Hi, I'd like us to make a two-post vehicle lift for small independent garages, about 1,000 a year. They work on anything from low hatchbacks to loaded vans of 4 tonnes, one mechanic to a bay, some ten lifts a day. They wheel transmission jacks and tool carts about under the car, so the floor between the posts has to stay clear. The shops are unheated, and the cars come in wet and salty.

Ceilings start at 4.1 m and bays are 4 m wide. We need 2.2 m to drive through. Lifting points lie about 0.7 m either side of the car's centreline and 1.2 to 2.2 m apart lengthwise. The lowest sills are 140 mm off the floor, and some pickups have running boards that hang 200 mm below the frame we lift on. Get the lifting points up to 1.6 m within 75 seconds, from a 220 V single-phase 20 A outlet. Both sides must rise level. From half a metre of rise upwards the car has to rest on steel, not on oil, with stopping heights no more than 100 mm apart, and one person at one post must be able to let it down. Arms mustn't swing once they're off the floor, and a tall van mustn't be driven into whatever is overhead. The certifier loads it to 1.5 times its rating, and nothing may stay bent.

Our fitters use 3/4 inch wedge anchors, and their truck takes 900 kg. I want it to cost us under $2,000 to make. We're a steel fabrication shop: no foundry or forge, and our press brake can't fold a channel deeper than 130 mm.

---

**What the lift has to bear**

1. **Rating.** I rate it at 4,536 kg (10,000 lb), 13% over the 4 tonnes asked. That is 44.5 kN: 22.2 kN a side and 11.1 kN a pad, or 16.7 kN a pad in the certifier's test. Lifting points 0.7 m from the centreline stand 0.82 m from a column's middle. I reckon with 1 m, for frames that lie further in, so each column takes 22 kNm, and 33 kNm in the test. For the arm locks I assume a 2 kN sideways push on an outstretched pad.

**Keeping the floor clear and the sides level**

2. **Tie overhead.** A floor plate is the cheapest way to carry ropes across, but carts would hit it. A beam with its top at 3,658 mm fits under 4.1 m. It is two identical halves of 3 mm rolled steel, spliced in the middle.

3. **One upright cylinder in each column.** A half-stroke cylinder with a chain would need twice the piston area and put a chain in the load path. Screws put wearing nuts there. A direct cylinder with 1,727 mm of stroke avoids both.
   - The rod stands still and the barrel rises, so the hose at the foot never moves. Oil climbs through the hollow rod.
   - With a 50 mm bore, 22.2 kN / 1,963 mm² = 11.3 MPa. With carriage weight and friction I estimate 15.5 MPa, and 18 MPa on dry sliders. The relief valve is set to 19 MPa.
   - A 60 mm bore would need less pressure, but 8.3 litres to reach 1.6 m. At 7.1 l/min that takes 70 s before any leakage, too close to the 75 s allowed.

4. **Two crossed 9.5 mm ropes.** A flow divider that errs by 3% would leave the carriages 52 mm apart after a full rise. Each rope ties one carriage to the other, so the leading side pulls up the lagging one. The rope bends to 92 mm, only 9.7 rope diameters. A 20:1 sheave would be 190 mm across, and the carriage that passes round the foot sheave is only 134 mm wide inside there. The small sheaves stay an open risk, and the ropes are service parts. A broken rope could tip the car, so the ropes' life on these sheaves must be tested, and they must be changed well within it. If it proves too short, a more flexible rope must replace them.

**Columns and carriages**

5. **Column.** A lipped channel, 270 x 180 x 6 mm in S355, opens inward. Its section modulus is about 170 cm³, so 33 kNm gives about 200 MPa, and the lips bend locally on top of that. A 10 mm wall would add about 150 kg and break the 900 kg limit. At 180 mm deep it is beyond our brake, so it is rolled from coil. That also costs less than welding plates.

6. **Carriage.** The box is 175 mm deep, so it is folded as two channels, 120 and 55 mm deep, and welded. Eight greased polyethylene sliders guide it, in two levels 960 mm apart. Each bears on 30 x 130 mm: 22.2 kN x 1 m / 0.96 m / 2 / 3,900 mm² = 3 MPa.

**Resting on steel**

7. **Latches.** Fifteen blocks, 90 mm apart, are welded up each carriage's back. A sprung pawl leans through a window in the column and drops in under each. The first catch comes at 445 mm of rise, the last at 1,705 mm. One lever turns the left pawl out and pulls a wire that frees the right one. The lever is a thin tube, so that its pawl's own weight still engages it if the spring breaks.

**Reaching the lifting points**

8. **Long rear arms, short front arms.** A lifting point 0.7 m from the centreline is 615 mm from the line of the arm pins.
   - Four two-stage arms that close to 975 mm couldn't bring the points nearer than 1.76 m.
   - Four three-stage arms that open to 1,073 mm would reach only 2.0 m.
   - One pair of each covers 1.0 to 2.47 m. The front arms reach 616 to 1,073 mm, the rear ones 975 to 1,473 mm.

9. **Tubes.** Box sections of 100 x 100, 75 x 80 and 50 x 60 mm, all 8 mm thick and the two smaller made to order, nest with 1 to 2 mm of play once shoes and saddles are welded on. In the test the rear sliding tube sees 16.7 kN x 693 mm / 43.8 cm³ = 265 MPa at the outer tube's mouth, and the front inner tube about 270 MPa. The rear outer tube would see 290 MPa at its root, so a sloping brace helps it there.

10. **Pins.** An arm at full reach pulls on its upper lug with 11.1 kN x 1,473 / 117 mm = 140 kN. A 37.5 mm pin shears at 127 MPa, and at 190 MPa in the test. S355 this thick yields in shear at about 200 MPa, so the pin is 42CrMo4.

11. **Pads.** Lowered, their tops lie at 128 mm. At 115 mm a flat floor would meet the outer tubes, which stand at 120 mm, before the pads, and the shortest adapter would then bring the pads to 153 mm, above the lowest sills. For running boards, adapters of 38, 64 and 127 mm stack between arm and pad. They wait in a rack on each column.

12. **Arm locks.** A spring pushes a toothed block into a toothed sector on each arm, in steps of 6 degrees. The push of 2 kN puts 2 x 1,473 / 60 = 49 kN on the teeth, so both pieces are hardened. In the last 28 mm of descent the block's rod lands on the base and frees the arm.

**Power and the roof**

13. **Power unit.** A 2.2 kW short-time motor drives a 2.1 cm³ gear pump behind a 16 A breaker. The unit sits mostly behind the left column, on a seat that reaches back from the column's flank, so that the parked front arm rises past it with a gap of about 103 mm. With the unit 98 mm further forward the gap would be about 6 mm, and a hand there could be caught.

14. **Roof stop.** A loose bar hangs below the beam, its underside at 3,480 mm. A roof that lifts it opens a limit switch and stops the motor.

**How the pieces are made**

- Bases, lugs, arm plates and shelves: laser-cut from plate and welded. Holes for pins are masked when the weldments are powder coated.
- Beam heads, brackets and carriage channels: laser-cut and folded. Columns and beams are rolled.
- Arm tubes, barrels and rods: sawn from stock. The barrel tube is bought honed, which saves a machine.
- Pins, sheaves, adapters and the cylinder's foot, piston, collar and gland: turned from bar or tube.
- Pawls, sectors and lock blocks: cut from plate, as we have no forge. Teeth are hobbed or broached before hardening.
- Covers and rubber pads: moulded. The tank is blow moulded.
- Bought: motor, pump, valves, hose-burst valves, seals, hoses, ropes, bushes, switch and fasteners.

**Order of assembly**

1. Weld and coat columns, carriages, arms and beam halves.
2. Fit the foot sheaves and stand the cylinders in the columns.
3. Slide the carriages in from the top, before the beam closes it. Then fit the arm locks and the latches.
4. Stand and anchor the columns, and bolt on the beam with its sheaves, bar and switch.
5. Fit ropes, power unit, hoses and release wire.
6. Pin on the arms and drop in the pads.
7. Grease, fill, bleed, tension the ropes and test under load.

**Check against the brief**

- Load, 4 t: the arms, pins and columns bear it by the sums above; rated 4,536 kg. The cylinder isn't shown to: at full stroke its rod, if pinned at both ends, buckles at about 52 kN, against 37 kN at the relief valve's setting. Its margin with side play must be worked out, and the rod's wall thickened if that is too small.
- Test at 1.5 times: the arm tubes stay below yield, and I estimate 350 MPa in the column, just under it. Missed at some weld corners and in the beam's heads, where I estimate local yield, with about 0.1 mm of set at a pad. The heads need thicker plate and the corners stiffeners, sized until nothing stays bent; that adds weight. To be tested, and the column with them, as its 350 MPa is too near 355 for an estimate. The relief valve opens before the pump can raise this load, so it is put on with the lift standing on its latches.
- Ceiling and bay: met; 3,658 mm high, and 3,566 mm wide over the latch lever.
- Clear floor: met; nothing crosses the 2,700 mm between the bases.
- Drive-through 2.2 m: met; 2,506 mm between the parked front pads.
- Lifting points: met; 1.0 to 2.47 m apart.
- Sills at 140 mm: met in part; pads at 128 mm go under. The outer tubes stand at 120 mm and their stiffeners at 128 mm or more. That leaves 8 mm above the tubes for sag, to be checked under load, and 12 mm below the sill, of which the locks' teeth take 9 mm to mesh; the stiffeners stay at least 0.88 m from the car's centreline, outside its sills.
- Running boards: met; pads rise to 357 mm, 227 mm above the flat end of the rear arm's brace.
- Height 1.6 m: met; 1,855 mm, or 1,833 mm on the top latch.
- Time 75 s: 6.8 l / 7.1 l/min = 57 s for the full stroke, and about 61 s with leakage. The smaller pump that the outlet calls for takes longer: 1.6 m needs 5.8 l, so it must deliver at least 4.7 l/min after leakage; to be tested.
- Outlet: not shown. The rated load takes 7.1 l/min x 15.5 MPa = 1.8 kW of oil power, or 2.1 kW on dry sliders. With a gear pump's losses the latter overloads the 2.2 kW motor, so it needs a smaller pump; its current must then be worked out, and starting tested.
- Level rise: to be tested.
- Resting on steel: met; from 445 mm, every 90 mm.
- Lowering by one person: met; lever and lowering handle are both on the left column.
- Arms that don't swing: missed for an arm left between two steps, which may rest on the tooth points until it is nudged, by 3 degrees at most. A stronger spring must turn the arm off them; its force is to be worked out, and the rod gets harder to lift. No spring turns an arm that already bears the car, so every pad must start at least 9 mm below its lifting point.
- Roof stop: met in layout; to be tested.
- Anchors: six 22 mm holes in each base fit them; their hold isn't shown. Unaided by the beam, the four rear ones each bear 22.2 kN x 835 / 337 / 4 = 14 kN, or 21 kN in the test, to be checked against their rating in the floor's concrete.
- Truck, 900 kg: met by estimate; about 770 kg before ropes, hoses, oil, the heads' thicker plate and the corners' stiffeners.
- Ten lifts a day in salt, wet and cold: to be tested, with an oil chosen for the coldest shops. Most of the steel is coated or plated. The cylinders' feet, the springs and the sheaves' washers are bare, and they and the ropes need oil and inspection.
- Cost under $2,000: not costed; to be done for 1,000 a year before release. Rolled columns and a single power unit serve it.

One clearance is tight: a rear arm at full reach clears the floor by an estimated 5 mm. It is to be measured on the first lift, and the floor's evenness there needs a limit.

**Next steps**

1. Work out the rod's margin and the anchors' hold, draw the heads, corners and lock springs anew, and choose the smaller pump; the model that follows still lacks these changes.
2. Try them, and the ropes, on a first lift. Release waits for them all.

design.py (build123d, millimetres) builds the pieces and their assembly, and ends with product, the parts list, where each made piece names the folder of its shop programs. Its other words: bodies: what moves as one, the first standing still; joins: how the copies of a body hold; joints: a tree, each at 0 in the pose drawn; flexible: thin and springy; stops: copies that meet at the end of a range; couples: gears, screws, belts and cables; followers: pushed along until they touch; springs: their two ends; cables: drawn only; order: each copy with the way it comes from, and how far; show: about six seconds of the product at work; stands: false if it is held, hung or bolted down; mounted: what a wall, door or bench holds; carries: the load of its use; yearly: how many are made in a year; spec: the ratings, loads, sizes and flows of such a product. Part 1 of 4:

FILE: design.py
"""Two-post clear-floor vehicle lift for 4,536 kg.

A post's frame has its origin on the floor, in the plane of the column's lips; its +x points to the other post.
An arm's frame has its origin on the floor under the arm pin; its +x runs along the tubes.
"""
from math import acos, atan2, cos, degrees, hypot, pi, radians, sin, tan

from build123d import *


# Columns and bases
HEIGHT, WIDTH, SPAN, STROKE = 3658, 3430, 2850, 1727
COL_W, COL_D, COL_T, COL_R, COL_LIP, COL_TOP = 270, 180, 6, 8, 50, 3560
BACK, MID = -COL_D, -COL_D / 2  # the column's back; its middle, where the cylinder stands
BASE_W, BASE_T, BASE_BACK, BASE_NOSE = 400, 20, (SPAN - WIDTH) / 2, 75
FLOOR_HOLE = 22  # for 3/4 inch wedge anchors
FLOOR_HOLES = [(x, s * y) for x, y in ((-262, 172), (-262, 65), (-30, 172)) for s in (1, -1)]
GUSSET_T, GUSSET_H, GUSSET_TOE = 8, 175, -278
SIDE_HOLE, BACK_HOLE = (-110, 2805, 12), (-65, 2660, 8)  # place, height, diameter
HOSE_SLOT = (55, 1640, 28, 64)  # y, z, width, height
HOSE_D, HOSE_BEND = 12, 100  # hose EN 857 1SC DN6 for 225 bar, which bends to a radius of 75
RETAINER_Y, RETAINER_W, RETAINER_D, RETAINER_L, RETAINER_T, RETAINERS = 48, 44, 20, 40, 2, (700, 1950, 2900)

# Overhead beam and shut-off bar
BEAM_W, BEAM_H, BEAM_T, BEAM_LIP, BEAM_START, BEAM_GAP = 120, 60, 3, 18, 100, 5
HEAD_T, HEAD_L, HEAD_H, HEAD_CHIN = 5, 150, 125, 70
BEAM_Z = HEIGHT - HEAD_T - BEAM_H
MOUNT_W, MOUNT_H, MOUNT_T, MOUNT_NOTCH = 260, 85, 12, 30
MOUNT_BOLTS = [(s * 103, COL_TOP - down) for down in (23, 63) for s in (1, -1)]
SPLICE_L, SPLICE_H, SPLICE_T, SPLICE_Z, SPLICE_BOLTS = 230, 46, 5, 3620, (30, 80)
SPLICE_BOLT_Z = 3612  # low, and with the heads inside, so that the ropes run clear
HANGER_X, HANGER_W, HANGER_H, HANGER_T, HANGER_FOOT, HANGER_BOLT = 405, 110, 130, 5, 60, (38, 30)
BAR_Z, BAR_D, BAR_WALL, BAR_L, BAR_RISE, BAR_SLOT = 3492, 25, 2.3, 1810, 25, 21
BAR_PIN_D, BAR_PIN_L, BAR_PIN_OUT, SPLIT_PIN_AT = 20, 230, 65, 3
SWITCH_Y, SWITCH_W, SWITCH_D, SWITCH_SCREWS, ROLLER_D = -40, 28, 24, (3532, 3552), 16
LEAD_HOLE = 15
TUNNEL_W, TUNNEL_H, TUNNEL_X, TUNNEL_LEG, TUNNEL_FOOT = 60, 40, -15, 25, 40  # keeps hoses and lead off sheaves, ropes and release wire
M6_CLEAR, M8_CLEAR, M12_CLEAR = 6.6, 9, 13

# Equalising cables
ROPE_D, ROPE_R = 9.5, 46  # the rope; its radius round a sheave
SHEAVE_D, SHEAVE_W, SHEAVE_GROOVE, BUSH_D, SHAFT_D = 104, 20, 10, 34, 30  # the axles bear one side's whole load on one rope
SHAFT_FIT, BUSH_FIT = SHAFT_D - 0.05, BUSH_D + 0.05  # an ISO 3547 wrapped bush, pressed into an H7 bore
TOP_SHEAVE, FOOT_SHEAVE_Z = (27, 3590), 84  # a rope slips in under the foot sheave's rim
ROPE_X = TOP_SHEAVE[0] - ROPE_R
WASHER_D, WASHER_T, END_PLAY, PIN_PLAY = 42, 2.5, 0.5, 0.7
STAND_W, STAND_H, STAND_T = 100, 100, 20
STAND_X = ROPE_X - SHEAVE_W / 2 - END_PLAY - STAND_T
STUD_NECK = STAND_T + SHEAVE_W + WASHER_T + 2 * END_PLAY
SPACER_D, SPACER_WALL, SPACER_L = 35, 2, 2 * (ROPE_R - END_PLAY) - SHEAVE_W
CIRCLIPS = {10: (9.6, 1, 1.8), 20: (19, 1.2, 2.2), 30: (28.6, 1.5, 3.5), 38: (36, 1.75, 4.2)}  # DIN 471: groove, thickness, width
LOCK_WASHERS = {4: (7.6, 4.1, 0.9), 6: (11.8, 6.1, 1.6), 8: (14.8, 8.1, 2), 12: (21.1, 12.2, 2.5)}  # DIN 127 B: outside, bore, thickness

# Carriage
CAR_W, CAR_T, CAR_R, CAR_FRONT, CAR_BOTTOM, CAR_TOP = 160, 5, 8, 25, 22, 1165
CAR_SEAM, CAR_BACK, CAR_BACK_BOTTOM = -95, -150, 70  # two channels, as the brake can't fold one so deep
SHELF_T, SHELVES, LIFT_SHELF_T, ROPE_HOLE = 10, (808, CAR_TOP - 10), 20, 18
SHELF_GAP = 0.7  # to the folded flanks and the back; the weld bridges it
WINDOW_W, WINDOW_H, WINDOWS = 100, 64, (825, 1118)
LID_W, LID_H, LID_D, LID_WALL, LID_PANEL, HOOK_W, HOOK_SLOT = 124, 86, 6, 2, (80, 38), 12, 2.5
BARB_Z = -CAR_T - 0.4  # the hooks of a window cover catch behind the wall
GUARD_W, GUARD_H, GUARD_T, GUARD_Z = 234, 350, 12, 515
SLEEVE_D, SLEEVE_L, SLEEVE_FLANGE, SLEEVE_HOLE, RUBBER_SEAT = 9, 5, (14, 2), 8.7, 6  # a screw tightens on its sleeve, whose flange squeezes the rubber
GUARD_PANEL, GUARD_PANEL_AT, GUARD_BAND, GUARD_RIB_PITCH = (100, 30), 72, 90, 26
GUARD_SCREWS = [(x, y) for x in (-45, 45) for y in (-145, 0, 145)]
HOLDER_L, HOLDER_H, HOLDER_T, HOLDER_WAIST, REST_T, HOLDERS = 156, 160, 25, 68, 20, (125, 1085)
SLIDER_L, SLIDER_NOSE, SLIDER_BEVEL, SLIDER_PLAY = 130, 35, 5, 1
SLIDER_X = COL_D / 2 - COL_T - HOLDER_WAIST / 2 - SLIDER_PLAY
SLIDER_Y = COL_W / 2 - COL_T - CAR_W / 2 - SLIDER_PLAY
BLOCK_W, BLOCK_D, BLOCK_H, BLOCK_PITCH, BLOCK_FIRST, BLOCK_COUNT = 25, 16, 25, 90, 80, 15  # the first catches after 445 mm of rise
SPINE_W, SPINE_T = 50, 12  # backs the latch blocks from inside
LADDER_W, LADDER_TOP = 62, BLOCK_FIRST + (BLOCK_COUNT - 1) * BLOCK_PITCH + BLOCK_H + 10  # back and spine rise above the box, for the top blocks
FLANK_T = 8  # doubles each side wall from inside, where the lower arm plate pushes
PLATE_T, UPPER_PLATE_Z, WING_TOP, WEB_T, WEB_L = 20, 181, 335, 12, 125
PIN_X, PIN_Y, PIN_HOLE, PIN_D, PIN_HEAD, EAR_R = 110, 125, 38, 37.5, (48, 6), 52
ARM_PIN_PLAY = 3  # the pin hangs by its head, and its groove stays clear of plates that are rolled thick
PIN_GRIP = UPPER_PLATE_Z + PLATE_T - CAR_BOTTOM + ARM_PIN_PLAY

# Cylinder
BORE, BARREL_D, BARREL_Z, CAP_T = 50, 60, 127, 20
LEAD_IN = (55, 9.5)  # a 15 degree cone in the collar leads the seal into the bore: mouth, length
BUMPER_D, BUMPER_H = 76, 16
ROD_STOCK, ROD_D, ROD_BORE, SPIGOT_L = 40, 39.9, 30, 12
WELD_NECK, NECK_H = 32, 14  # foot and piston are necked, so that their fillet welds lie below the rod's running face
FOOT_D, FOOT_H, FOOT_TOE, PORT_Z, PORT_ANGLE, OIL_WAY, BURST_VALVE_L = 38, 48, (20, 10), 40, 154, 8, 34
R_QUARTER, G_EIGHTH = (13.157, 1.337), (9.728, 0.907)  # pipe threads R1/4 and G1/8: diameter, pitch
R_QUARTER_PORT = (11.8, 19, (*R_QUARTER, 14))  # core hole, its depth, thread
COLLAR_Z, COLLAR_D, COLLAR_FLANGE, COLLAR_TOP, COLLAR_SEAT = 85, 75, (82, 15), 150, BARREL_D + 0.1
GLAND_THREAD, GLAND_PITCH, GLAND_L, GLAND_FLANGE, GLAND_NOSE, RELIEF = 62, 2, 25, 10, (47, 40), 4
WIPER, VENT, SPANNER_HOLES, SPANNER_ANGLES = (48, 4), (26.5, 3), (33, 5, 6), (45, 225)
PISTON_D, PISTON_L, PISTON_BORE, SEAL_GROOVE, RING_GROOVE = 49.5, 35, 20, (40, 20, 8), (45, 5, 10)  # grooves: d, z, width
PISTON_Z = COLLAR_Z + GLAND_NOSE[1] + STROKE
ROD_Z, CAP_Z = BASE_T + FOOT_H, PISTON_Z + PISTON_L

# Safety latches
PAWL_X, PAWL_Z, PAWL_T, PAWL_R, PAWL_TAIL, PAWL_BORE, LATCH_TURN = -212, 1660, 20, 24, 36, 20, 15
WALL = BACK - PAWL_X  # from the pawl's pin to the column
PAWL_TIP, PAWL_KNEE, SILL_TOP, SILL_W, SILL_H, SILL_T = (60, 125), 65, 50, 46, 25, 12
SILL_X, SILL_Z = WALL + (COL_T - SILL_T) / 2, SILL_TOP - SILL_H
PEG, PEG_D, PEG_L = (0, 36), 8, 50
ANCHOR, ANCHOR_D, ANCHOR_L, ANCHOR_ANGLE, WIRE_HOLE = (4, 80), 10, 41, 45, 2.5
WIRE_ARM, WIRE_ARM_D, WIRE_ARM_R, WIRE_ARM_EYE, WIRE_ARM_L = (26, 60), 6, 9, 30, 34
LATCH_WINDOW_W, LATCH_WINDOW_H = 54, 130
LUG_T, LUG_Y, LUG_DROP = 10, 11, 55
RIB_T, RIB_D, RIB_WAIST, RIB_TOP = 10, 22, 12, 160
PAWL_PIN_D, PAWL_PIN_HEAD, PAWL_PIN_Y, SPRING_SEAT_D = 19.9, (28, 4), 38, 22
COIL_WIRE, COIL_R, COIL_PITCH, COIL_TURNS, COIL_START, COIL_LEG, COIL_PRELOAD = 2.5, 13.5, 3.1, 4, 20, 42, 45
LEVER_D, LEVER_WALL, LEVER_L, LEVER_ANGLE = 16, 1.2, 235, 221  # a light tube, so that the pawl's own weight keeps it engaged
STUB_L, STUB_BORE, STUB_SPIGOT = 15, 8, 13  # the lever's root, whose wall steps down from the thick pawl to the thin tube
COVER_W, COVER_H, COVER_D, COVER_WALL, COVER_Z, COVER_DRAFT = 150, 235, 62, 2.5, 1712, 1.5
COVER_TABS = [(-40, 127), (40, -127)]
PULLEY_D, PULLEY_W, PULLEY_GROOVE, PULLEY_BORE, WIRE_R, WIRE_D = 42, 10, 3, 10.2, 19, 2
PULLEY_STUD_D, PULLEY_STUD_L = 10, RIB_T + PULLEY_W + 2 * END_PLAY
WIRE_Y = LATCH_WINDOW_W / 2 - END_PLAY - PULLEY_W / 2
TOP_PULLEY, LATCH_PULLEY = (-148, 3622), (BACK - RIB_D / 2, 1790)
BRACKET_T, BRACKET_H, BRACKET_FOOT, BRACKET_LEG, TOP_BOLT_Z = 3, 152, 42, 40, 3533
GUIDE_Y, GUIDE_W, GUIDE_T, GUIDE_H, GUIDE_D, GUIDE_LEG, GUIDE_HOLE, GUIDE_EYE_Z = 88, 54, 2, 162, 72, 58, 35, 3617
BRACKET_Z = TOP_BOLT_Z - 45

# Arm locks
MODULE, TEETH, SECTOR_TEETH, SECTOR_T, SECTOR_BORE, BACKLASH = 2, 60, 31, 25, 44, 0.3  # the backlash is each piece's share
SECTOR_R, SECTOR_HALF, PITCH_ANGLE = MODULE * TEETH / 2, 180 * SECTOR_TEETH / TEETH, 360 / TEETH
POINT_DEPTH, POINT_ANGLE = 5.5, 60  # a vee in each gap points the ends of the teeth, so that they slide into mesh
SECTOR_SCREW_R, SECTOR_SCREW_ANGLES, REAR_SECTOR, FRONT_SECTOR = 37, (-60, 0, 60), 180, 216  # each sector spans its arm's whole swing
LOCK_R, LOCK_ANGLE, LOCK_T, LOCK_Z, LOCK_DROP, LOCK_TEETH = 88, 49, 25, 90, 28, 10
LOCK_X, LOCK_Y = PIN_X - LOCK_R * cos(radians(LOCK_ANGLE)), PIN_Y - LOCK_R * sin(radians(LOCK_ANGLE))
LOCK_HEEL, LOCK_NOSE = (CAR_FRONT + END_PLAY - LOCK_X, WEB_T / 2 + END_PLAY - LOCK_Y), 46  # the block's sides, from its rod
LOCK_HOLE, LOCK_ROD_D, CROSS_PIN = 28, 27.4, (6, 60)
PULL_D, PULL_T, PULL_NECK, PULL_GAP = 34, 4, 16, 14  # the rod's head is waisted for two fingers
LOCK_ROD_L = UPPER_PLATE_Z + PLATE_T + LOCK_DROP - BASE_T
SPRING_D, SPRING_WIRE, SPRING_COILS, SPRING_FREE = 37, 3, 14, 110
SPRING_L = UPPER_PLATE_Z - LOCK_Z - LOCK_T

# Arms
OUTER, MIDDLE, INNER, TUBE_R = (100, 100, 8), (75, 80, 8), (50, 60, 8), 12
ARM_Z, SLIDE_PLAY, ROOT_X, ROOT_T, CRANK = 20, 0.3, 80, 20, 110
TUBE_X, ARM_TOP = ROOT_X + ROOT_T, ARM_Z + OUTER[1]
MIDDLE_Z = ARM_Z + OUTER[2] + SLIDE_PLAY
INNER_Z = MIDDLE_Z + MIDDLE[2] + SLIDE_PLAY
LOWER_LUG_Z, UPPER_LUG_Z = CAR_BOTTOM + PLATE_T, UPPER_PLATE_Z - PLATE_T - 2
REAR_L, FRONT_L, MIDDLE_L = 680, 395, 430
REAR_PAD, REAR_TRAVEL, FRONT_PAD, MIDDLE_TRAVEL, FRONT_TRAVEL = 975, 498, 606, 230, 231
NOSE_GAP, NOSE_BEVEL, TOP_SCREW = 50, 20, MIDDLE_L - 18
BRACE_W, BRACE_T, BRACE_R, BRACE_KNEE, BRACE_END = 70, 10, 20, 445, 535
CRANK_END, DOUBLER, CHEEK_T, CRANK_WEB = 215, (190, 70, 8), 12, (46, 58, 15)  # the web: start, length, thickness
BAND_T, BAND_RISE, BAND_L, SMALL_BAND_L = 8, 40, 60, 30
NOSE_BAND_T = 3  # thin, so that a rear arm which hangs in its play at full reach clears the floor
SHOE_L, SHOE_W, SHOE_T, SADDLE_T = 70, 20, 3.5, 2  # they leave 2 mm of play each way, and run greased
NARROW_SADDLE_T = 3  # stands higher, as it meets the top stop screw
STOP_SCREW, STOP_WASHER = 8, (15, 8.4, 0.8)  # the screws in the flanks are set with thread lock; only those on top have a washer
EYE_Z, EYE_T, EYE_R, EYE_HOLE, EYE_TONGUE = 49, 25, 48, 36, 135
PLUG_WELD, PLUG_WELD_D = 115, 16  # holes through which an eye's tongue is welded to both flanks
STEM_D, STEM_SHOULDER, STEM_SPIGOT, PAD_D, PAD_PLATE_D, PAD_PLATE_T, PAD_T = 34.5, (60, 30), 25, 130, 125, 8, 16  # the shoulder lifts the pad above the outer tubes
PAD_Z = EYE_Z + EYE_T + STEM_SHOULDER[1]
ADAPTER_D, ADAPTER_BORE, ADAPTERS = 55, 35, (127, 64, 38)  # they stack between eye and pad, to reach frames above running boards
RACK_D, RACK_T, RACK_X, RACK_Z, RACK_PITCH = 60, 10, MID, 900, 58  # two stacks wait on each column's rear flank, above the room for the anchor drill
CORNERS, SWINGS = [(0, 1), (1, 1), (0, -1), (1, -1)], (37, 31, 31, 43)
REAR_OUT, FRONT_OUT = (350, REAR_TRAVEL), (FRONT_TRAVEL, 188)
REAR_SWING, FRONT_SWING = (-24.5, 114.5), (-72.4, 80)  # from stop to stop; a parked front pad lies in line with the arm pins

# Power unit
UNIT_X = -228  # so far back that the parked front arm rises past it with room for a hand
UNIT_Y, UNIT_Z = -265, 1200
MOTOR_D, MOTOR_CORE, MOTOR_H, COWL_H, MOTOR_FOOT_Y, MOTOR_FOOT_T, MOTOR_MID = 172, 144, 280, 72, 90, 6, 120
MOTOR_BOLTS = [(x, MOTOR_MID + z) for x in (-58, 58) for z in (-60, 60)]
SEAT_W, SEAT_L, SEAT_H, SEAT_T, RUBBER_T = 150, 183, 160, 4, 3  # the seat is longer than the motor's foot, and reaches forward to the column's flank
SEAT_D = -UNIT_Y - COL_W / 2 - MOTOR_FOOT_Y - RUBBER_T
BOX_W, BOX_H, BOX_FRONT, BOX_Z, BUTTON_AT, GLANDS = 120, 180, -140, 105, (-28, 160), (105, 70, 140)
EARTH_X, EARTH_Y, TERMINAL_T = -60, 24, 1.6  # the frame's earth screw, in the top of the seat
MANIFOLD_W, MANIFOLD_H, NECK_D, NECK_OUTSIDE, NECK_L, SPIGOT_D, DRIVE_BORE = 140, 45, 120, 125, 25, 119.9, 25
NECK_LEAD_IN = (122, 3.5)  # a cone leads the O-ring into the tank's neck: mouth, length
MANIFOLD_BOLTS = [(x, y) for x in (-58, 58) for y in (-58, 58)]
GALLERY_Y, GALLERY_Z, SIDE_PORT_X, SIDE_PORT_D = 28, -MANIFOLD_H / 2, 40, 6
# A two-way cartridge cavity, M20 x 1.5: the O-ring's recess of ISO 6149, the core hole, and a bore that is reamed to 15 H8 for the nose seal
CAVITY_MOUTH, CAVITY_CORE, CAVITY_PILOT = (22, 2.4), (18.5, 36), (14.5, 48)
VALVE_THREAD, VALVE_PITCH, VALVE_THREAD_L, VALVE_NOSE = 20, 1.5, 18, 15
POINT = tan(radians(31))  # of a 118 degree drill
ORING, ORING_Z, ORING_GROOVE = (114, 3.5), -54, (114.4, 4.8)
PUMP_Z, PUMP_H, PUMP_SCREW_X = -MANIFOLD_H - NECK_L, 56, 22
HANDLE_PIVOT, KNOB = (-97, -GALLERY_Y, GALLERY_Z), (-145, -GALLERY_Y, -140)
TANK_W, TANK_FRONT, TANK_BACK, TANK_TOP, TANK_BOTTOM, TANK_WALL, TANK_R = 170, -88, 70, -92, -535, 3, 16
TANK_SLOPE, TANK_FLUTE_X, TANK_FLUTE_R, TANK_FLUTE_L, FILLER_D = (24, 52), 44, 16, 320, 20
RELIEF_BAR = 190  # the rated load needs 155 bar on greased sliders, and 180 on dry ones

# Places
LOW = (Align.CENTER, Align.CENTER, Align.MIN)
HIGH = (Align.CENTER, Align.CENTER, Align.MAX)
ALONG_X, ALONG_Y = Location(Plane.YZ), Rot(-90, 0, 0)  # a piece's z laid along +x, +y
AGAINST_X, AGAINST_Y = Rot(0, 0, 180) * ALONG_X, Rot(90, 0, 0)  # and along -x, -y
UPSIDE_DOWN = Rot(180, 0, 0)
POSTS = [Pos(-SPAN / 2, 0, 0), Pos(SPAN / 2, 0, 0) * Rot(0, 0, 180)]
UNIT = POSTS[0] * Pos(UNIT_X, UNIT_Y, UNIT_Z)
HANDS = [(1 - 2 * k) * side for k, side in CORNERS]
FILLER = Plane((0, TANK_FRONT + TANK_SLOPE[0] / 2, TANK_TOP - TANK_SLOPE[1] / 2), (1, 0, 0), (0, -TANK_SLOPE[1], TANK_SLOPE[0]))


def at_pins(angles):
    return [POSTS[k] * Pos(PIN_X, h * PIN_Y) * Rot(0, 0, h * a) for (k, _), h, a in zip(CORNERS, HANDS, angles)]


def handed(places, hands, t):
    """A left-handed copy is the same plate, turned over."""
    return [p if h > 0 else p * Pos(0, 0, t) * UPSIDE_DOWN for p, h in zip(places, hands)]


def polar(r, angle):
    return r * cos(radians(angle)), r * sin(radians(angle))


ARMS = at_pins(SWINGS)
LOCKS = [POSTS[k] * Pos(LOCK_X, h * LOCK_Y) for (k, _), h in zip(CORNERS, HANDS)]
TUBES = ARMS[:2] + [p * Pos(0, h * CRANK) for p, h in zip(ARMS[2:], HANDS[2:])]
MIDDLES = [p * Pos(MIDDLE_TRAVEL, 0) for p in TUBES[2:]]
SLIDES = [p * Pos(out, 0) for p, out in zip(TUBES[:2] + MIDDLES, REAR_OUT + FRONT_OUT)]
PADS = [p * Pos(x, 0) for p, x in zip(SLIDES, [REAR_PAD] * 2 + [FRONT_PAD] * 2)]
PAWLS = [p * Pos(PAWL_X, 0, PAWL_Z) for p in POSTS]
CYLINDERS = [p * Pos(MID, 0) for p in POSTS]
RACKS = [Pos(s * (SPAN / 2 - RACK_X), COL_W / 2 + RACK_D / 2, RACK_Z) for s in (-1, 1)]

SECTORS = [p * Pos(0, 0, LOWER_LUG_Z + PLATE_T) * Rot(0, 0, h * a) for p, h, a in zip(ARMS, HANDS, [REAR_SECTOR] * 2 + [FRONT_SECTOR] * 2)]


# Stock shapes
def plate(outline, t, holes=(), r=0):
    """A flat plate on z = 0; holes are (x, y, diameter)."""
    with BuildPart() as part:
        with BuildSketch() as flat:
            Polygon(*outline, align=None)
            if r:
                fillet(flat.vertices(), r)
        extrude(amount=t, dir=(0, 0, 1))
        for x, y, d in holes:
            with Locations((x, y)):
                Hole(d / 2)
    return part.part


def oblong(length, width, start=0):
    return [(start, -width / 2), (start + length, -width / 2), (start + length, width / 2), (start, width / 2)]


def folded(plane, outside, t, r, length):
    """Sheet folded along a line that runs anticlockwise on its outside; r is the inside radius."""
    with BuildPart() as part:
        with BuildSketch(plane):
            with BuildLine():
                FilletPolyline(*outside, radius=r + t)
                offset(amount=t, side=Side.LEFT)
            make_face()
        extrude(amount=length, dir=plane.z_dir)
    return part.part

def channel(w, h, lip=0):
    """A section that opens to +y."""
    points = [(-w / 2, h), (-w / 2, 0), (w / 2, 0), (w / 2, h)]
    return [(lip - w / 2, h), *points, (w / 2 - lip, h)] if lip else points


def turned(outline):
    """A round piece from its (diameter, z) corners."""
    with BuildPart() as part:
        with BuildSketch(Plane.XZ):
            Polygon(*[(d / 2, z) for d, z in outline], align=None)
        revolve(axis=Axis.Z)
    return part.part


def ring(d, bore, length):
    return turned([(bore, 0), (d, 0), (d, length), (bore, length)])


def slit_ring(d, bore, length, slit):
    with BuildPart() as part:
        add(ring(d, bore, length))
        Box(d, slit, length, align=(Align.MIN, Align.CENTER, Align.MIN), mode=Mode.SUBTRACT)
    return part.part


def bores(plane, points, d, depth):
    """Cuts round holes from a plane along its normal."""
    with BuildPart() as part:
        with Locations(plane), Locations(*points):
            Cylinder(d / 2, depth, align=LOW)
    return part.part


def clip_end(d, size, z):
    """The corners of a pin's end from z on: a groove for a DIN 471 circlip, and a chamfer."""
    groove, t, _ = CIRCLIPS[size]
    end = z + t + size / 10 + 1.5
    return [(d, z), (groove, z), (groove, z + t + 0.1), (d, z + t + 0.1), (d, end - 0.8), (d - 1.6, end), (0, end)]


def head_end(d, head):
    return [(0, -head[1]), (head[0] - 2, -head[1]), (head[0], 1 - head[1]), (head[0], 0), (d, 0)]


# Columns
def make_base():
    half = [(BASE_BACK, BASE_W / 2), (CAR_FRONT, BASE_W / 2), (CAR_FRONT, PIN_Y + 15), (BASE_NOSE, 85)]
    holes = [(x, y, FLOOR_HOLE) for x, y in FLOOR_HOLES] + [(MID, 0, FOOT_TOE[0] + 1)]
    return plate([(x, -y) for x, y in half] + half[::-1], BASE_T, holes, r=8)


def make_column():
    back = Plane.YZ.offset(BACK)
    with BuildPart() as column:
        add(folded(Plane((BACK, 0, BASE_T), (0, -1, 0)), channel(COL_W, COL_D, COL_LIP), COL_T, COL_R, COL_TOP - BASE_T))
        with BuildSketch(back):
            with Locations((0, PAWL_Z + SILL_Z + LATCH_WINDOW_H / 2)):
                RectangleRounded(LATCH_WINDOW_W, LATCH_WINDOW_H, 4)
            with Locations(HOSE_SLOT[:2]):
                RectangleRounded(*HOSE_SLOT[2:], 8)
            with Locations((0, TOP_BOLT_Z), (GUIDE_Y, TOP_BOLT_Z)):
                Circle(M8_CLEAR / 2)
            with Locations(BACK_HOLE[:2]):
                Circle(BACK_HOLE[2] / 2)
            with Locations(*[(-x, COVER_Z + y) for x, y in COVER_TABS]):
                Circle(3)  # M6
        extrude(amount=COL_T, mode=Mode.SUBTRACT)
        add(bores(Plane.XZ.offset(-COL_W / 2), [SIDE_HOLE[:2]], SIDE_HOLE[2], COL_T), mode=Mode.SUBTRACT)
        add(bores(Plane.YZ.offset(-COL_T), MOUNT_BOLTS, M12_CLEAR, COL_T), mode=Mode.SUBTRACT)
    return column.part


def make_gusset():
    return plate([(GUSSET_TOE, 0), (-5, 0), (-5, GUSSET_H), (BACK, GUSSET_H), (GUSSET_TOE, 10)], GUSSET_T)


def make_hose_retainer():
    return folded(Plane.XY, channel(RETAINER_W, RETAINER_D), RETAINER_T, RETAINER_T, RETAINER_L)


def make_sheave_stand():
    return plate([(-STAND_W / 2, 0), (STAND_W / 2, 0), (STAND_W / 2, STAND_H), (-STAND_W / 2, STAND_H)], STAND_T,
                 [(0, FOOT_SHEAVE_Z - BASE_T, SHAFT_D + 0.1)])


def make_sheave_stud():
    return turned([(0, 0), (SHAFT_FIT - 8, 0), (SHAFT_FIT, 4), *clip_end(SHAFT_FIT, SHAFT_D, STUD_NECK)])  # welded in its chamfer, from behind


def make_unit_seat():
    with BuildPart() as seat:
        add(folded(Plane((-SEAT_W / 2, 0, MOTOR_MID), (0, 0, -1), (1, 0, 0)), channel(SEAT_H, SEAT_D), SEAT_T, SEAT_T, SEAT_L))
        add(bores(Plane.XZ.offset(-SEAT_T), MOTOR_BOLTS, M8_CLEAR, SEAT_T), mode=Mode.SUBTRACT)
        add(bores(Plane.XY.offset(MOTOR_MID + SEAT_H / 2 - SEAT_T), [(EARTH_X, EARTH_Y)], 4, SEAT_T), mode=Mode.SUBTRACT)  # M4
    return seat.part


# Beam
def make_beam():
    end = SPAN / 2
    with BuildPart() as beam:
        add(folded(Plane.YZ.offset(BEAM_START), channel(BEAM_W, BEAM_H, BEAM_LIP), BEAM_T, BEAM_T, end - BEAM_GAP - BEAM_START))
        add(bores(Plane.XY, [(HANGER_X + HANGER_BOLT[0], s * HANGER_BOLT[1]) for s in (1, -1)], M12_CLEAR, BEAM_T), mode=Mode.SUBTRACT)
        add(bores(Plane.XY, [(HANGER_X - SWITCH_D / 2, SWITCH_Y)], LEAD_HOLE, BEAM_T), mode=Mode.SUBTRACT)
        add(bores(Plane.XZ.offset(-BEAM_W / 2), [(end - x, SPLICE_BOLT_Z - BEAM_Z) for x in SPLICE_BOLTS], M12_CLEAR, BEAM_T), mode=Mode.SUBTRACT)
    return beam.part


def make_beam_head():
    w, step = BEAM_W + 2 * HEAD_T, COL_TOP - HEIGHT
    with BuildPart() as head:
        add(folded(Plane((0, 0, 0), (0, -1, 0), (1, 0, 0)), channel(w, HEAD_H), HEAD_T, HEAD_T, HEAD_L))
        with BuildSketch(Plane.XZ):
            Polygon((0, step), (MOUNT_T, step), (MOUNT_T, -HEAD_H), (HEAD_CHIN, -HEAD_H), (HEAD_L, BEAM_Z - HEIGHT), (HEAD_L, 0), (0, 0), align=None)
            with Locations((TOP_SHEAVE[0], TOP_SHEAVE[1] - HEIGHT)):
                Circle(SHAFT_D / 2 + 0.25, mode=Mode.SUBTRACT)
        extrude(amount=w, both=True, mode=Mode.INTERSECT)
    return head.part


def make_head_plate():
    half = [(MOUNT_W / 2, -MOUNT_H), (MOUNT_W / 2, 0), (BEAM_W / 2 - 2, 0), (BEAM_W / 2 - 2, -MOUNT_NOTCH)]
    return plate(half + [(-x, y) for x, y in half[::-1]], MOUNT_T, [(y, z - COL_TOP, M12_CLEAR) for y, z in MOUNT_BOLTS], r=2)


def make_beam_retainer():
    """A tunnel for the hoses, welded to the beam's floor; it reaches back between the sheaves, above their spacer."""
    end = BEAM_START + TUNNEL_FOOT
    with BuildPart() as retainer:
        add(folded(Plane((TUNNEL_X, 0, 0), (0, -1, 0), (1, 0, 0)), channel(TUNNEL_W, TUNNEL_H), RETAINER_T, RETAINER_T, end - TUNNEL_X))
        with BuildSketch(Plane.XZ):
            Polygon((TUNNEL_X, -TUNNEL_LEG), (BEAM_START - TUNNEL_FOOT, -TUNNEL_LEG), (BEAM_START, -TUNNEL_H), (end, -TUNNEL_H), (end, 0), (TUNNEL_X, 0), align=None)
        extrude(amount=TUNNEL_W, both=True, mode=Mode.INTERSECT)
    return retainer.part


def make_splice():
    return plate(oblong(SPLICE_L, SPLICE_H, -SPLICE_L / 2), SPLICE_T, [(x, SPLICE_BOLT_Z - SPLICE_Z, M12_CLEAR) for x in SPLICE_BOLTS], r=3)


def make_sheave_shaft():
    end = clip_end(SHAFT_FIT, SHAFT_D, BEAM_W / 2 + HEAD_T + END_PLAY)
    return turned([(d, -z) for d, z in end[::-1]] + end)


def make_sheave_spacer():
    return ring(SPACER_D, SPACER_D - 2 * SPACER_WALL, SPACER_L)


def grooved_wheel(d, width, bore, root, groove):
    with BuildPart() as wheel:
        Cylinder(d / 2, width)
        Hole(bore / 2)
        chamfer(wheel.edges().filter_by(GeomType.CIRCLE), 0.5)
        with BuildSketch(Plane.XZ):
            with Locations((root + d / 2, 0)):
                SlotOverall(d, groove)
        revolve(axis=Axis.Z, mode=Mode.SUBTRACT)
    return wheel.part


def make_sheave():
    return grooved_wheel(SHEAVE_D, SHEAVE_W, BUSH_D, ROPE_R - ROPE_D / 2, SHEAVE_GROOVE)


def make_hanger():
    w, low = HANGER_W / 2, BAR_Z - BEAM_Z
    with BuildPart() as hanger:
        add(folded(Plane.XZ.offset(-w), [(HANGER_FOOT, 0), (0, 0), (0, -HANGER_H)], HANGER_T, HANGER_T, HANGER_W))
        chamfer(hanger.edges().filter_by(Axis.X).group_by(Axis.Z)[0], 30)
        with BuildSketch(Plane.YZ):
            with Locations((0, low + BAR_RISE / 2)):
                SlotOverall(BAR_RISE + BAR_PIN_D, BAR_SLOT, rotation=90)
            with Locations(*[(SWITCH_Y, z - BEAM_Z) for z in SWITCH_SCREWS]):
                Circle(2.5)  # M5
        extrude(amount=HANGER_T, mode=Mode.SUBTRACT)
        add(bores(Plane.XY.offset(-HANGER_T), [(HANGER_BOLT[0], s * HANGER_BOLT[1]) for s in (1, -1)], M12_CLEAR, HANGER_T), mode=Mode.SUBTRACT)
    return hanger.part


def make_shutoff_bar():
    return ring(BAR_D, BAR_D - 2 * BAR_WALL, BAR_L)


def make_bar_pin():
    with BuildPart() as pin:
        Cylinder(BAR_PIN_D / 2, BAR_PIN_L, align=LOW)
        with Locations(Plane.YZ), Locations((0, BAR_PIN_OUT - SPLIT_PIN_AT)):
            Cylinder(2.5, BAR_PIN_D, mode=Mode.SUBTRACT)  # for an ISO 1234 split pin
    return pin.part


def make_pulley_bracket():
    y = LATCH_WINDOW_W / 2 + BRACKET_T
    with BuildPart() as bracket:
        add(folded(Plane.XY, [(BRACKET_LEG, y), (0, y), (0, y - BRACKET_FOOT)], BRACKET_T, BRACKET_T, BRACKET_H))
        add(bores(Plane.YZ, [(0, TOP_BOLT_Z - BRACKET_Z)], M8_CLEAR, BRACKET_T), mode=Mode.SUBTRACT)
        add(bores(Plane.XZ.offset(-y), [(TOP_PULLEY[0] - BACK - COL_T, TOP_PULLEY[1] - BRACKET_Z)], PULLEY_BORE, BRACKET_T), mode=Mode.SUBTRACT)
    return bracket.part


def make_hose_guide():
    with BuildPart() as guide:
        add(folded(Plane.XZ.offset(-GUIDE_W / 2), [(GUIDE_D, GUIDE_H - GUIDE_LEG), (GUIDE_D, GUIDE_H), (0, GUIDE_H), (0, 0)], GUIDE_T, GUIDE_T, GUIDE_W))
        add(bores(Plane.YZ, [(0, TOP_BOLT_Z - BRACKET_Z)], M8_CLEAR, GUIDE_T), mode=Mode.SUBTRACT)
        add(bores(Plane.YZ.offset(GUIDE_D - GUIDE_T), [(0, GUIDE_EYE_Z - BRACKET_Z)], GUIDE_HOLE, GUIDE_T), mode=Mode.SUBTRACT)
    return guide.part


# Latches
def make_pawl():
    """Its shoulder stands on the sill and takes the load; its tail meets the column when the lever is pushed."""
    turn, nose = radians(LATCH_TURN), SILL_X + SILL_T
    tail = (WALL - PAWL_TAIL * sin(turn)) / cos(turn)
    seat = [polar(hypot(PAWL_R, 13), LEVER_ANGLE + s * degrees(atan2(13, PAWL_R))) for s in (-1, 1)]
    outline = [(0, -PAWL_TAIL), (tail, -PAWL_TAIL), (SILL_X - 3, SILL_TOP), (nose, SILL_TOP), (nose, PAWL_KNEE), PAWL_TIP,
               (PAWL_TIP[0] - 26, PAWL_TIP[1]), (ANCHOR[0] - 8, ANCHOR[1] + 5), (-14, PEG[1] + 8), *seat]
    return plate(outline, PAWL_T, [(0, 0, PAWL_BORE), (*PEG, PEG_D), (*ANCHOR, ANCHOR_D), (*WIRE_ARM, WIRE_ARM_D)])


def make_latch_sill():
    return plate(oblong(SILL_T, SILL_W), SILL_H)


def make_latch_rib():
    outline = [(0, -LUG_DROP), (0, RIB_TOP), (-RIB_D, RIB_TOP - 20), (-RIB_D, SILL_TOP), (-RIB_WAIST, 20), (-RIB_WAIST, -LUG_DROP)]
    return plate(outline, RIB_T, [(LATCH_PULLEY[0] - BACK, LATCH_PULLEY[1] - PAWL_Z, PULLEY_BORE)])


def make_wire_anchor():
    """The release wire is drawn through it to length, and pinched by an M5 set screw."""
    with BuildPart() as anchor:
        add(turned([(0, 0), (ANCHOR_D, 0), (ANCHOR_D, ANCHOR_L), (5, ANCHOR_L), (5, ANCHOR_L - 12), (4.2, ANCHOR_L - 12), (4.2, ANCHOR_L - 15), (0, ANCHOR_L - 15)]))
        add(bores(Plane.YZ.offset(-ANCHOR_D / 2), [(0, PAWL_T / 2 + WIRE_Y)], WIRE_HOLE, ANCHOR_D), mode=Mode.SUBTRACT)
    return anchor.part


def make_wire_arm():
    """Reaches into the far column; a nipple, swaged on the release wire, pulls on its underside."""
    with BuildPart() as arm:
        with BuildLine():
            FilletPolyline((0, -PAWL_T / 2), (0, WIRE_Y), (WIRE_ARM_L, WIRE_Y), radius=WIRE_ARM_R)
        with BuildSketch(Plane.XZ.offset(PAWL_T / 2)):
            Circle(WIRE_ARM_D / 2)
        sweep()
        with Locations((WIRE_ARM_EYE, WIRE_Y)):
            Hole(WIRE_HOLE / 2)
    return arm.part


def make_pawl_peg():
    return ring(PEG_D, 0, PEG_L)


def make_lever_stub():
    return turned([(STUB_BORE, -STUB_L), (LEVER_D, -STUB_L), (LEVER_D, 0), (STUB_SPIGOT, 0), (STUB_SPIGOT, STUB_L - 1), (STUB_SPIGOT - 2, STUB_L), (STUB_BORE, STUB_L)])


def make_latch_lever():
    return ring(LEVER_D, LEVER_D - 2 * LEVER_WALL, LEVER_L)


def make_latch_lug():
    with BuildPart() as lug:
        with BuildSketch() as flat:
            Polygon((WALL, -LUG_DROP), (WALL, SILL_Z), (-PAWL_R, SILL_Z), (-PAWL_R, -LUG_DROP), align=None)
            fillet(flat.vertices().group_by(Axis.X)[0], 16)
        extrude(amount=LUG_T)
        Hole(PAWL_BORE / 2)
    return lug.part


def make_pawl_pin():
    shoulder = PAWL_PIN_Y - LUG_Y - LUG_T
    return turned(head_end(SPRING_SEAT_D, PAWL_PIN_HEAD) + [(SPRING_SEAT_D, shoulder), (PAWL_PIN_D, shoulder)]
                  + clip_end(PAWL_PIN_D, PAWL_BORE, PAWL_PIN_Y + LUG_Y + LUG_T + PIN_PLAY))


def spring_legs():
    """The leg on the rib and the leg behind the peg, each from the coil to its tip, and the angle of wire between them."""
    leave = degrees(atan2(PEG[1], PEG[0]) - acos((COIL_R + (PEG_D + COIL_WIRE) / 2) / hypot(*PEG)))
    reach = (WALL - RIB_WAIST - (COIL_R + COIL_WIRE / 2) * cos(radians(COIL_START))) / sin(radians(COIL_START))
    wrap = 360 * COIL_TURNS + leave - COIL_START
    start, end = Vector(polar(COIL_R, COIL_START)), Vector(*polar(COIL_R, leave), COIL_PITCH * wrap / 360)
    return Line(start, start + polar(reach, COIL_START - 90)), Line(end, end + polar(COIL_LEG, leave + 90)), wrap


def make_pawl_spring():
    *legs, wrap = spring_legs()
    coil = Helix(COIL_PITCH, COIL_PITCH * wrap / 360, COIL_R).rotate(Axis.Z, COIL_START)
    with BuildPart() as spring:
        with BuildSketch(Plane(coil @ 0, z_dir=coil % 0)):
            Circle(COIL_WIRE / 2)
        sweep(path=coil, is_frenet=True)
        for leg in legs:
            with Locations(Plane(leg @ 0, z_dir=leg % 0)):
                Cylinder(COIL_WIRE / 2 + 0.1, 1)  # the knee between coil and leg
                Cylinder(COIL_WIRE / 2, leg.length, align=LOW)
    return spring.part


def cover_shape(inset=0):
    with BuildPart() as shape:
        with BuildSketch():
            RectangleRounded(COVER_W - 2 * inset, COVER_H - 2 * inset, 10 - inset)
        extrude(amount=COVER_D - inset, taper=COVER_DRAFT)
        fillet(shape.edges().group_by(Axis.Z)[-1], 5 - inset)
    return shape.part


def make_latch_cover():
    with BuildPart() as cover:
        add(cover_shape())
        with BuildSketch():
            with Locations(*[(x, y * (1 - 8 / abs(y))) for x, y in COVER_TABS]):
                SlotCenterToCenter(16, 18, rotation=90)
        extrude(amount=COVER_WALL, taper=COVER_DRAFT)
        add(cover_shape(COVER_WALL), mode=Mode.SUBTRACT)
        add(bores(Plane.XY, COVER_TABS, M6_CLEAR, COVER_WALL), mode=Mode.SUBTRACT)
    return cover.part


def make_lever_cover():
    with BuildPart() as cover:
        add(make_latch_cover())
        for x, width, reach, height in ((0, LEVER_D + 8, 60, COVER_D + 1), (-HOSE_SLOT[0] + 2, 24, 8, 24)):  # ways out for lever and hose
            with BuildSketch():
                with Locations((x, -COVER_H / 2)):
                    RectangleRounded(width, 2 * reach, 4)
            extrude(amount=height, taper=1, mode=Mode.SUBTRACT)
    return cover.part


def make_wire_pulley():
    return grooved_wheel(PULLEY_D, PULLEY_W, PULLEY_BORE, WIRE_R - WIRE_D / 2, PULLEY_GROOVE)


def make_pulley_stud():
    return turned([(0, 0), (PULLEY_STUD_D, 0), *clip_end(PULLEY_STUD_D, PULLEY_STUD_D, PULLEY_STUD_L)])


# Carriage
def make_carriage_front():
    face = Plane.YZ.offset(CAR_FRONT - CAR_T)
    with BuildPart() as front:
        add(folded(Plane((CAR_FRONT, 0, CAR_BOTTOM), (0, 1, 0)), channel(CAR_W, CAR_FRONT - CAR_SEAM), CAR_T, CAR_R, CAR_TOP - CAR_BOTTOM))
        with BuildSketch(face):
            with Locations(*[(0, z) for z in WINDOWS]):
                RectangleRounded(WINDOW_W, WINDOW_H, 5)
        extrude(amount=CAR_T, mode=Mode.SUBTRACT)
        add(bores(face, [(y, GUARD_Z + z) for y, z in GUARD_SCREWS], 5, CAR_T), mode=Mode.SUBTRACT)  # M5
    return front.part


def make_carriage_back():
    with BuildPart() as back:
        add(folded(Plane((CAR_BACK, 0, CAR_BACK_BOTTOM), (0, -1, 0)), channel(CAR_W, CAR_SEAM - CAR_BACK), CAR_T, CAR_R, LADDER_TOP - CAR_BACK_BOTTOM))
        with Locations((CAR_BACK, 0, CAR_TOP)), GridLocations(0, CAR_W + LADDER_W, 1, 2):
            Box(2 * CAR_W, CAR_W, LADDER_TOP, align=LOW, mode=Mode.SUBTRACT)
    return back.part

def shelf(t, hole):
    outline = oblong(CAR_FRONT - CAR_BACK - 2 * CAR_T - SHELF_GAP, CAR_W - 2 * (CAR_T + SHELF_GAP), CAR_BACK + CAR_T + SHELF_GAP)
    with BuildPart() as part:
        add(plate(outline, t, [(MID, 0, hole), (ROPE_X, ROPE_R, ROPE_HOLE), (ROPE_X, -ROPE_R, ROPE_HOLE)], r=CAR_R + 1))
        add(plate(oblong(SPINE_T, SPINE_W + 1, CAR_BACK + CAR_T), t), mode=Mode.SUBTRACT)
    return part.part


def make_shelf():
    return shelf(SHELF_T, BARREL_D + 4)


def make_lift_shelf():
    return shelf(LIFT_SHELF_T, BARREL_D + 10)  # clears the collar's weld


def make_spine():
    return plate(oblong(SPINE_T, SPINE_W), LADDER_TOP - CAR_BACK_BOTTOM)

def make_flank_plate():
    return plate(oblong(CAR_FRONT - CAR_T - CAR_R - CAR_SEAM, COLLAR_TOP - CAR_BOTTOM, CAR_SEAM), FLANK_T)


def make_latch_block():
    return plate(oblong(BLOCK_D, BLOCK_W), BLOCK_H)


def make_slider_holder():
    with BuildPart() as holder:
        with BuildSketch():
            RectangleRounded(HOLDER_L, HOLDER_H, 3)
            with GridLocations(HOLDER_L + HOLDER_WAIST, 0, 2, 1):
                Rectangle(HOLDER_L, SLIDER_L + SLIDER_PLAY, mode=Mode.SUBTRACT)
        extrude(amount=HOLDER_T)
    return holder.part


def make_slider_rest():
    return plate(oblong(HOLDER_WAIST, SLIDER_L, -HOLDER_WAIST / 2), REST_T)  # welded at its ends only


# A slider runs greased, on a face 30 mm wide; it is relieved where it would press on the lip's free edge
SLIDER = [(0, 0), (SLIDER_X - SLIDER_Y + SLIDER_NOSE, 0), (SLIDER_X, SLIDER_Y - SLIDER_NOSE), (SLIDER_X, SLIDER_Y - SLIDER_BEVEL), (SLIDER_X - SLIDER_BEVEL, SLIDER_Y), (0, SLIDER_Y)]


def make_slider():
    return plate(SLIDER, SLIDER_L)


def make_wing():
    root, tip = CAR_W / 2, PIN_Y + EAR_R
    return plate([(root, CAR_BOTTOM), (tip, CAR_BOTTOM), (tip, UPPER_PLATE_Z + PLATE_T), (root + 8, WING_TOP), (root, WING_TOP)], PLATE_T)


def make_arm_plate():
    with BuildPart() as part:
        with BuildSketch() as flat:
            Polygon(*oblong(PIN_X + EAR_R - CAR_FRONT, 2 * (PIN_Y + EAR_R), CAR_FRONT), align=None)
            fillet(flat.vertices().group_by(Axis.X)[-1], EAR_R)
        extrude(amount=PLATE_T)
        with Locations((PIN_X, PIN_Y), (PIN_X, -PIN_Y)):
            Hole(PIN_HOLE / 2)
        with Locations((LOCK_X, LOCK_Y), (LOCK_X, -LOCK_Y)):
            Hole(LOCK_HOLE / 2)
    return part.part


def make_centre_web():
    return plate(oblong(UPPER_PLATE_Z - LOWER_LUG_Z, WEB_L), WEB_T)


def lid_shape(inset=0):
    with BuildPart() as shape:
        with BuildSketch():
            RectangleRounded(LID_W - 2 * inset, LID_H - 2 * inset, 6 - inset)
        extrude(amount=LID_D - inset, taper=2)
        fillet(shape.edges().group_by(Axis.Z)[-1], 3 - inset)
    return shape.part


def hook_slots():
    """The room above each barb, through which the mould reaches it."""
    with BuildPart() as slots:
        with BuildSketch(Plane.XY.offset(BARB_Z)):
            with GridLocations(WINDOW_W + HOOK_SLOT - 0.4, 0, 2, 1):
                Rectangle(HOOK_SLOT, HOOK_W + 1)
        extrude(amount=CAR_T + LID_D + 1, taper=-1)
    return slots.part


def make_window_cover():
    under, edge, catch = LID_D - LID_WALL, WINDOW_W / 2, BARB_Z
    with BuildPart() as cover:
        add(lid_shape())
        add(lid_shape(LID_WALL), mode=Mode.SUBTRACT)
        with BuildSketch(Plane.XY.offset(LID_D)):
            RectangleRounded(*LID_PANEL, 3)
        extrude(amount=-0.5, mode=Mode.SUBTRACT)
        with BuildSketch(Plane.XY.offset(under)):  # locating ribs
            with GridLocations(0, WINDOW_H - 1.6, 1, 2):
                Rectangle(60, 1.4)
        extrude(amount=-under - 3, taper=1)
        with BuildPart() as hook:
            with BuildSketch(Plane.XY.offset(under)):
                with Locations((edge - 0.5, 0)):
                    Rectangle(3.4, HOOK_W)
            extrude(amount=catch - under - 4, taper=1)
            with BuildSketch(Plane.XZ):
                Polygon((edge - 3, under), (edge - 3, catch - 4), (edge - 1, catch - 4), (edge + 0.6, catch - 0.5), (edge + 0.7, catch), (edge + 0.7, under), align=None)
            extrude(amount=HOOK_W, both=True, mode=Mode.INTERSECT)
            mirror(about=Plane.YZ)
        add(hook_slots(), mode=Mode.SUBTRACT)
    return cover.part


def make_door_guard():
    with BuildPart() as guard:
        with BuildSketch():
            RectangleRounded(GUARD_W, GUARD_H, 4)
        extrude(amount=GUARD_T)
        with BuildSketch(Plane.XY.offset(GUARD_T)):
            for y in {y for _, y in GUARD_SCREWS}:
                with Locations((0, y * 0.9)), GridLocations(GUARD_RIB_PITCH, 0, 7, 1):
                    SlotOverall(GUARD_BAND, 8, rotation=55)
            with GridLocations(0, 2 * GUARD_PANEL_AT, 1, 2):
                RectangleRounded(*GUARD_PANEL, 3)
        extrude(amount=-1, mode=Mode.SUBTRACT)
        with Locations(*[(x, y, GUARD_T) for x, y in GUARD_SCREWS]):
            CounterBoreHole(SLEEVE_HOLE / 2, SLEEVE_FLANGE[0] / 2 + 0.5, GUARD_T - RUBBER_SEAT)
    return guard.part


# Cylinder
def make_barrel():
    """Tube that is sold with its bore honed to H8; the mouth's edge is broken for the seal."""
    return turned([(BORE + 1, 0), (BARREL_D, 0), (BARREL_D, CAP_Z - BARREL_Z), (BORE, CAP_Z - BARREL_Z), (BORE, 0.5)])


def make_barrel_bumper():
    """Stretched over the barrel's top, where it fends off ropes and hoses."""
    with BuildPart() as bumper:
        add(ring(BUMPER_D, BARREL_D - 1, BUMPER_H))
        fillet(bumper.edges().filter_by(GeomType.CIRCLE).group_by(Axis.Z)[-1], 3)
    return bumper.part


def make_barrel_cap():
    return ring(BARREL_D, G_EIGHTH[0], CAP_T)


def make_collar():
    top, (flange, t), relief = COLLAR_TOP - COLLAR_Z, COLLAR_FLANGE, GLAND_THREAD + 0.5
    seat, cone = BARREL_Z - COLLAR_Z, GLAND_L + RELIEF
    return turned([(GLAND_THREAD, 0), (COLLAR_D - 2, 0), (COLLAR_D, 1), (COLLAR_D, top - t), (flange, top - t), (flange, top), (COLLAR_SEAT, top), (COLLAR_SEAT, seat),
                   (BORE, seat), (BORE, cone + LEAD_IN[1]), (LEAD_IN[0], cone), (relief, cone), (relief, GLAND_L), (GLAND_THREAD, GLAND_L)])


def make_gland():
    (nose, top), (wiper, width), low = GLAND_NOSE, WIPER, -GLAND_FLANGE
    with BuildPart() as gland:
        add(turned([(ROD_STOCK, low), (COLLAR_D - 2, low), (COLLAR_D, low + 1), (COLLAR_D, 0), (GLAND_THREAD - 3, 0), (GLAND_THREAD - 3, RELIEF), (GLAND_THREAD, RELIEF),
                    (GLAND_THREAD, GLAND_L - 1.5), (GLAND_THREAD - 3, GLAND_L), (nose, GLAND_L), (nose, top), (ROD_STOCK, top),
                    (ROD_STOCK, low + 3 + width), (wiper, low + 3 + width), (wiper, low + 3), (ROD_STOCK, low + 3)]))
        add(bores(Plane.XY.offset(low), [(0, VENT[0])], VENT[1], GLAND_L - low), mode=Mode.SUBTRACT)  # the dry side breathes
        add(bores(Plane.XY.offset(low), [polar(SPANNER_HOLES[0], a) for a in SPANNER_ANGLES], *SPANNER_HOLES[1:]), mode=Mode.SUBTRACT)
    return gland.part


def make_rod():
    return ring(ROD_D, ROD_BORE, PISTON_Z - NECK_H - ROD_Z)


def make_piston():
    grooves = [corner for d, z, w in (RING_GROOVE, SEAL_GROOVE) for corner in ((PISTON_D, z), (d, z), (d, z + w), (PISTON_D, z + w))]
    spigot, low = ROD_BORE - 0.3, -NECK_H - SPIGOT_L
    return turned([(PISTON_BORE, low), (spigot - 2, low), (spigot, low + 1), (spigot, -NECK_H), (WELD_NECK, -NECK_H), (WELD_NECK, 0), (PISTON_D, 0), *grooves,
                   (PISTON_D, PISTON_L - 3), (PISTON_D - 2, PISTON_L), (36, PISTON_L), (36, PISTON_L - 2), (PISTON_BORE, PISTON_L - 2)])


def make_rod_foot():
    (toe, deep), spigot, top, port = FOOT_TOE, ROD_BORE - 0.3, FOOT_H + SPIGOT_L, PORT_Z - BASE_T
    with BuildPart() as foot:
        add(turned([(0, -deep), (toe - 2, -deep), (toe, 1 - deep), (toe, 0), (FOOT_D, 0), (FOOT_D, FOOT_H - NECK_H - 3), (WELD_NECK, FOOT_H - NECK_H), (WELD_NECK, FOOT_H),
                    (spigot, FOOT_H), (spigot, top - 1), (spigot - 2, top), (OIL_WAY, top), (OIL_WAY, port - 5), (0, port - 5)]))
        side = Plane.XZ.offset(-FOOT_D / 2)
        for d, depth in (R_QUARTER_PORT[:2], R_QUARTER_PORT[2][::2]):
            add(bores(side, [(0, port)], d, depth), mode=Mode.SUBTRACT)
    return foot.part


# Arm locks
def sector_screws(turn=0):
    return [polar(SECTOR_SCREW_R, turn + a) for a in SECTOR_SCREW_ANGLES]


def sector_blank():
    with BuildPart() as blank:
        with BuildSketch():
            Circle(SECTOR_R + MODULE)
            Polygon((0, 0), polar(3 * SECTOR_R, -SECTOR_HALF), (3 * SECTOR_R, 0), polar(3 * SECTOR_R, SECTOR_HALF), align=None, mode=Mode.INTERSECT)
            Circle(SECTOR_BORE / 2, mode=Mode.SUBTRACT)
        extrude(amount=SECTOR_T)
    return blank.part


def pointing(start, end):
    """The vee that a pointed cutter leaves in a gap, from radius start to radius end, under a face on z = 0."""
    half = POINT_DEPTH * tan(radians(POINT_ANGLE / 2))
    with BuildPart() as vee:
        with BuildSketch(Plane.YZ.offset(end)):
            Polygon((0, -POINT_DEPTH), (2 * half, POINT_DEPTH), (0, POINT_DEPTH), align=None)
        revolve(axis=Axis((end, 0, 0), (0, 0, 1)), revolution_arc=180 if start > end else -180)
        with BuildSketch(Plane.YZ.offset(end)):
            Polygon((0, -POINT_DEPTH), (2 * half, POINT_DEPTH), (-2 * half, POINT_DEPTH), align=None)
        extrude(amount=start - end, dir=(1, 0, 0))
    return vee.part


SECTOR_VEE, LOCK_VEE = [(SECTOR_R + s * 3 * MODULE, SECTOR_R - s * MODULE) for s in (1, -1)]
SECTOR_GAPS = [i * PITCH_ANGLE - SECTOR_HALF for i in range(SECTOR_TEETH + 1)]
LOCK_GAPS = [180 + LOCK_ANGLE + (i - LOCK_TEETH / 2) * PITCH_ANGLE for i in range(LOCK_TEETH + 1)]
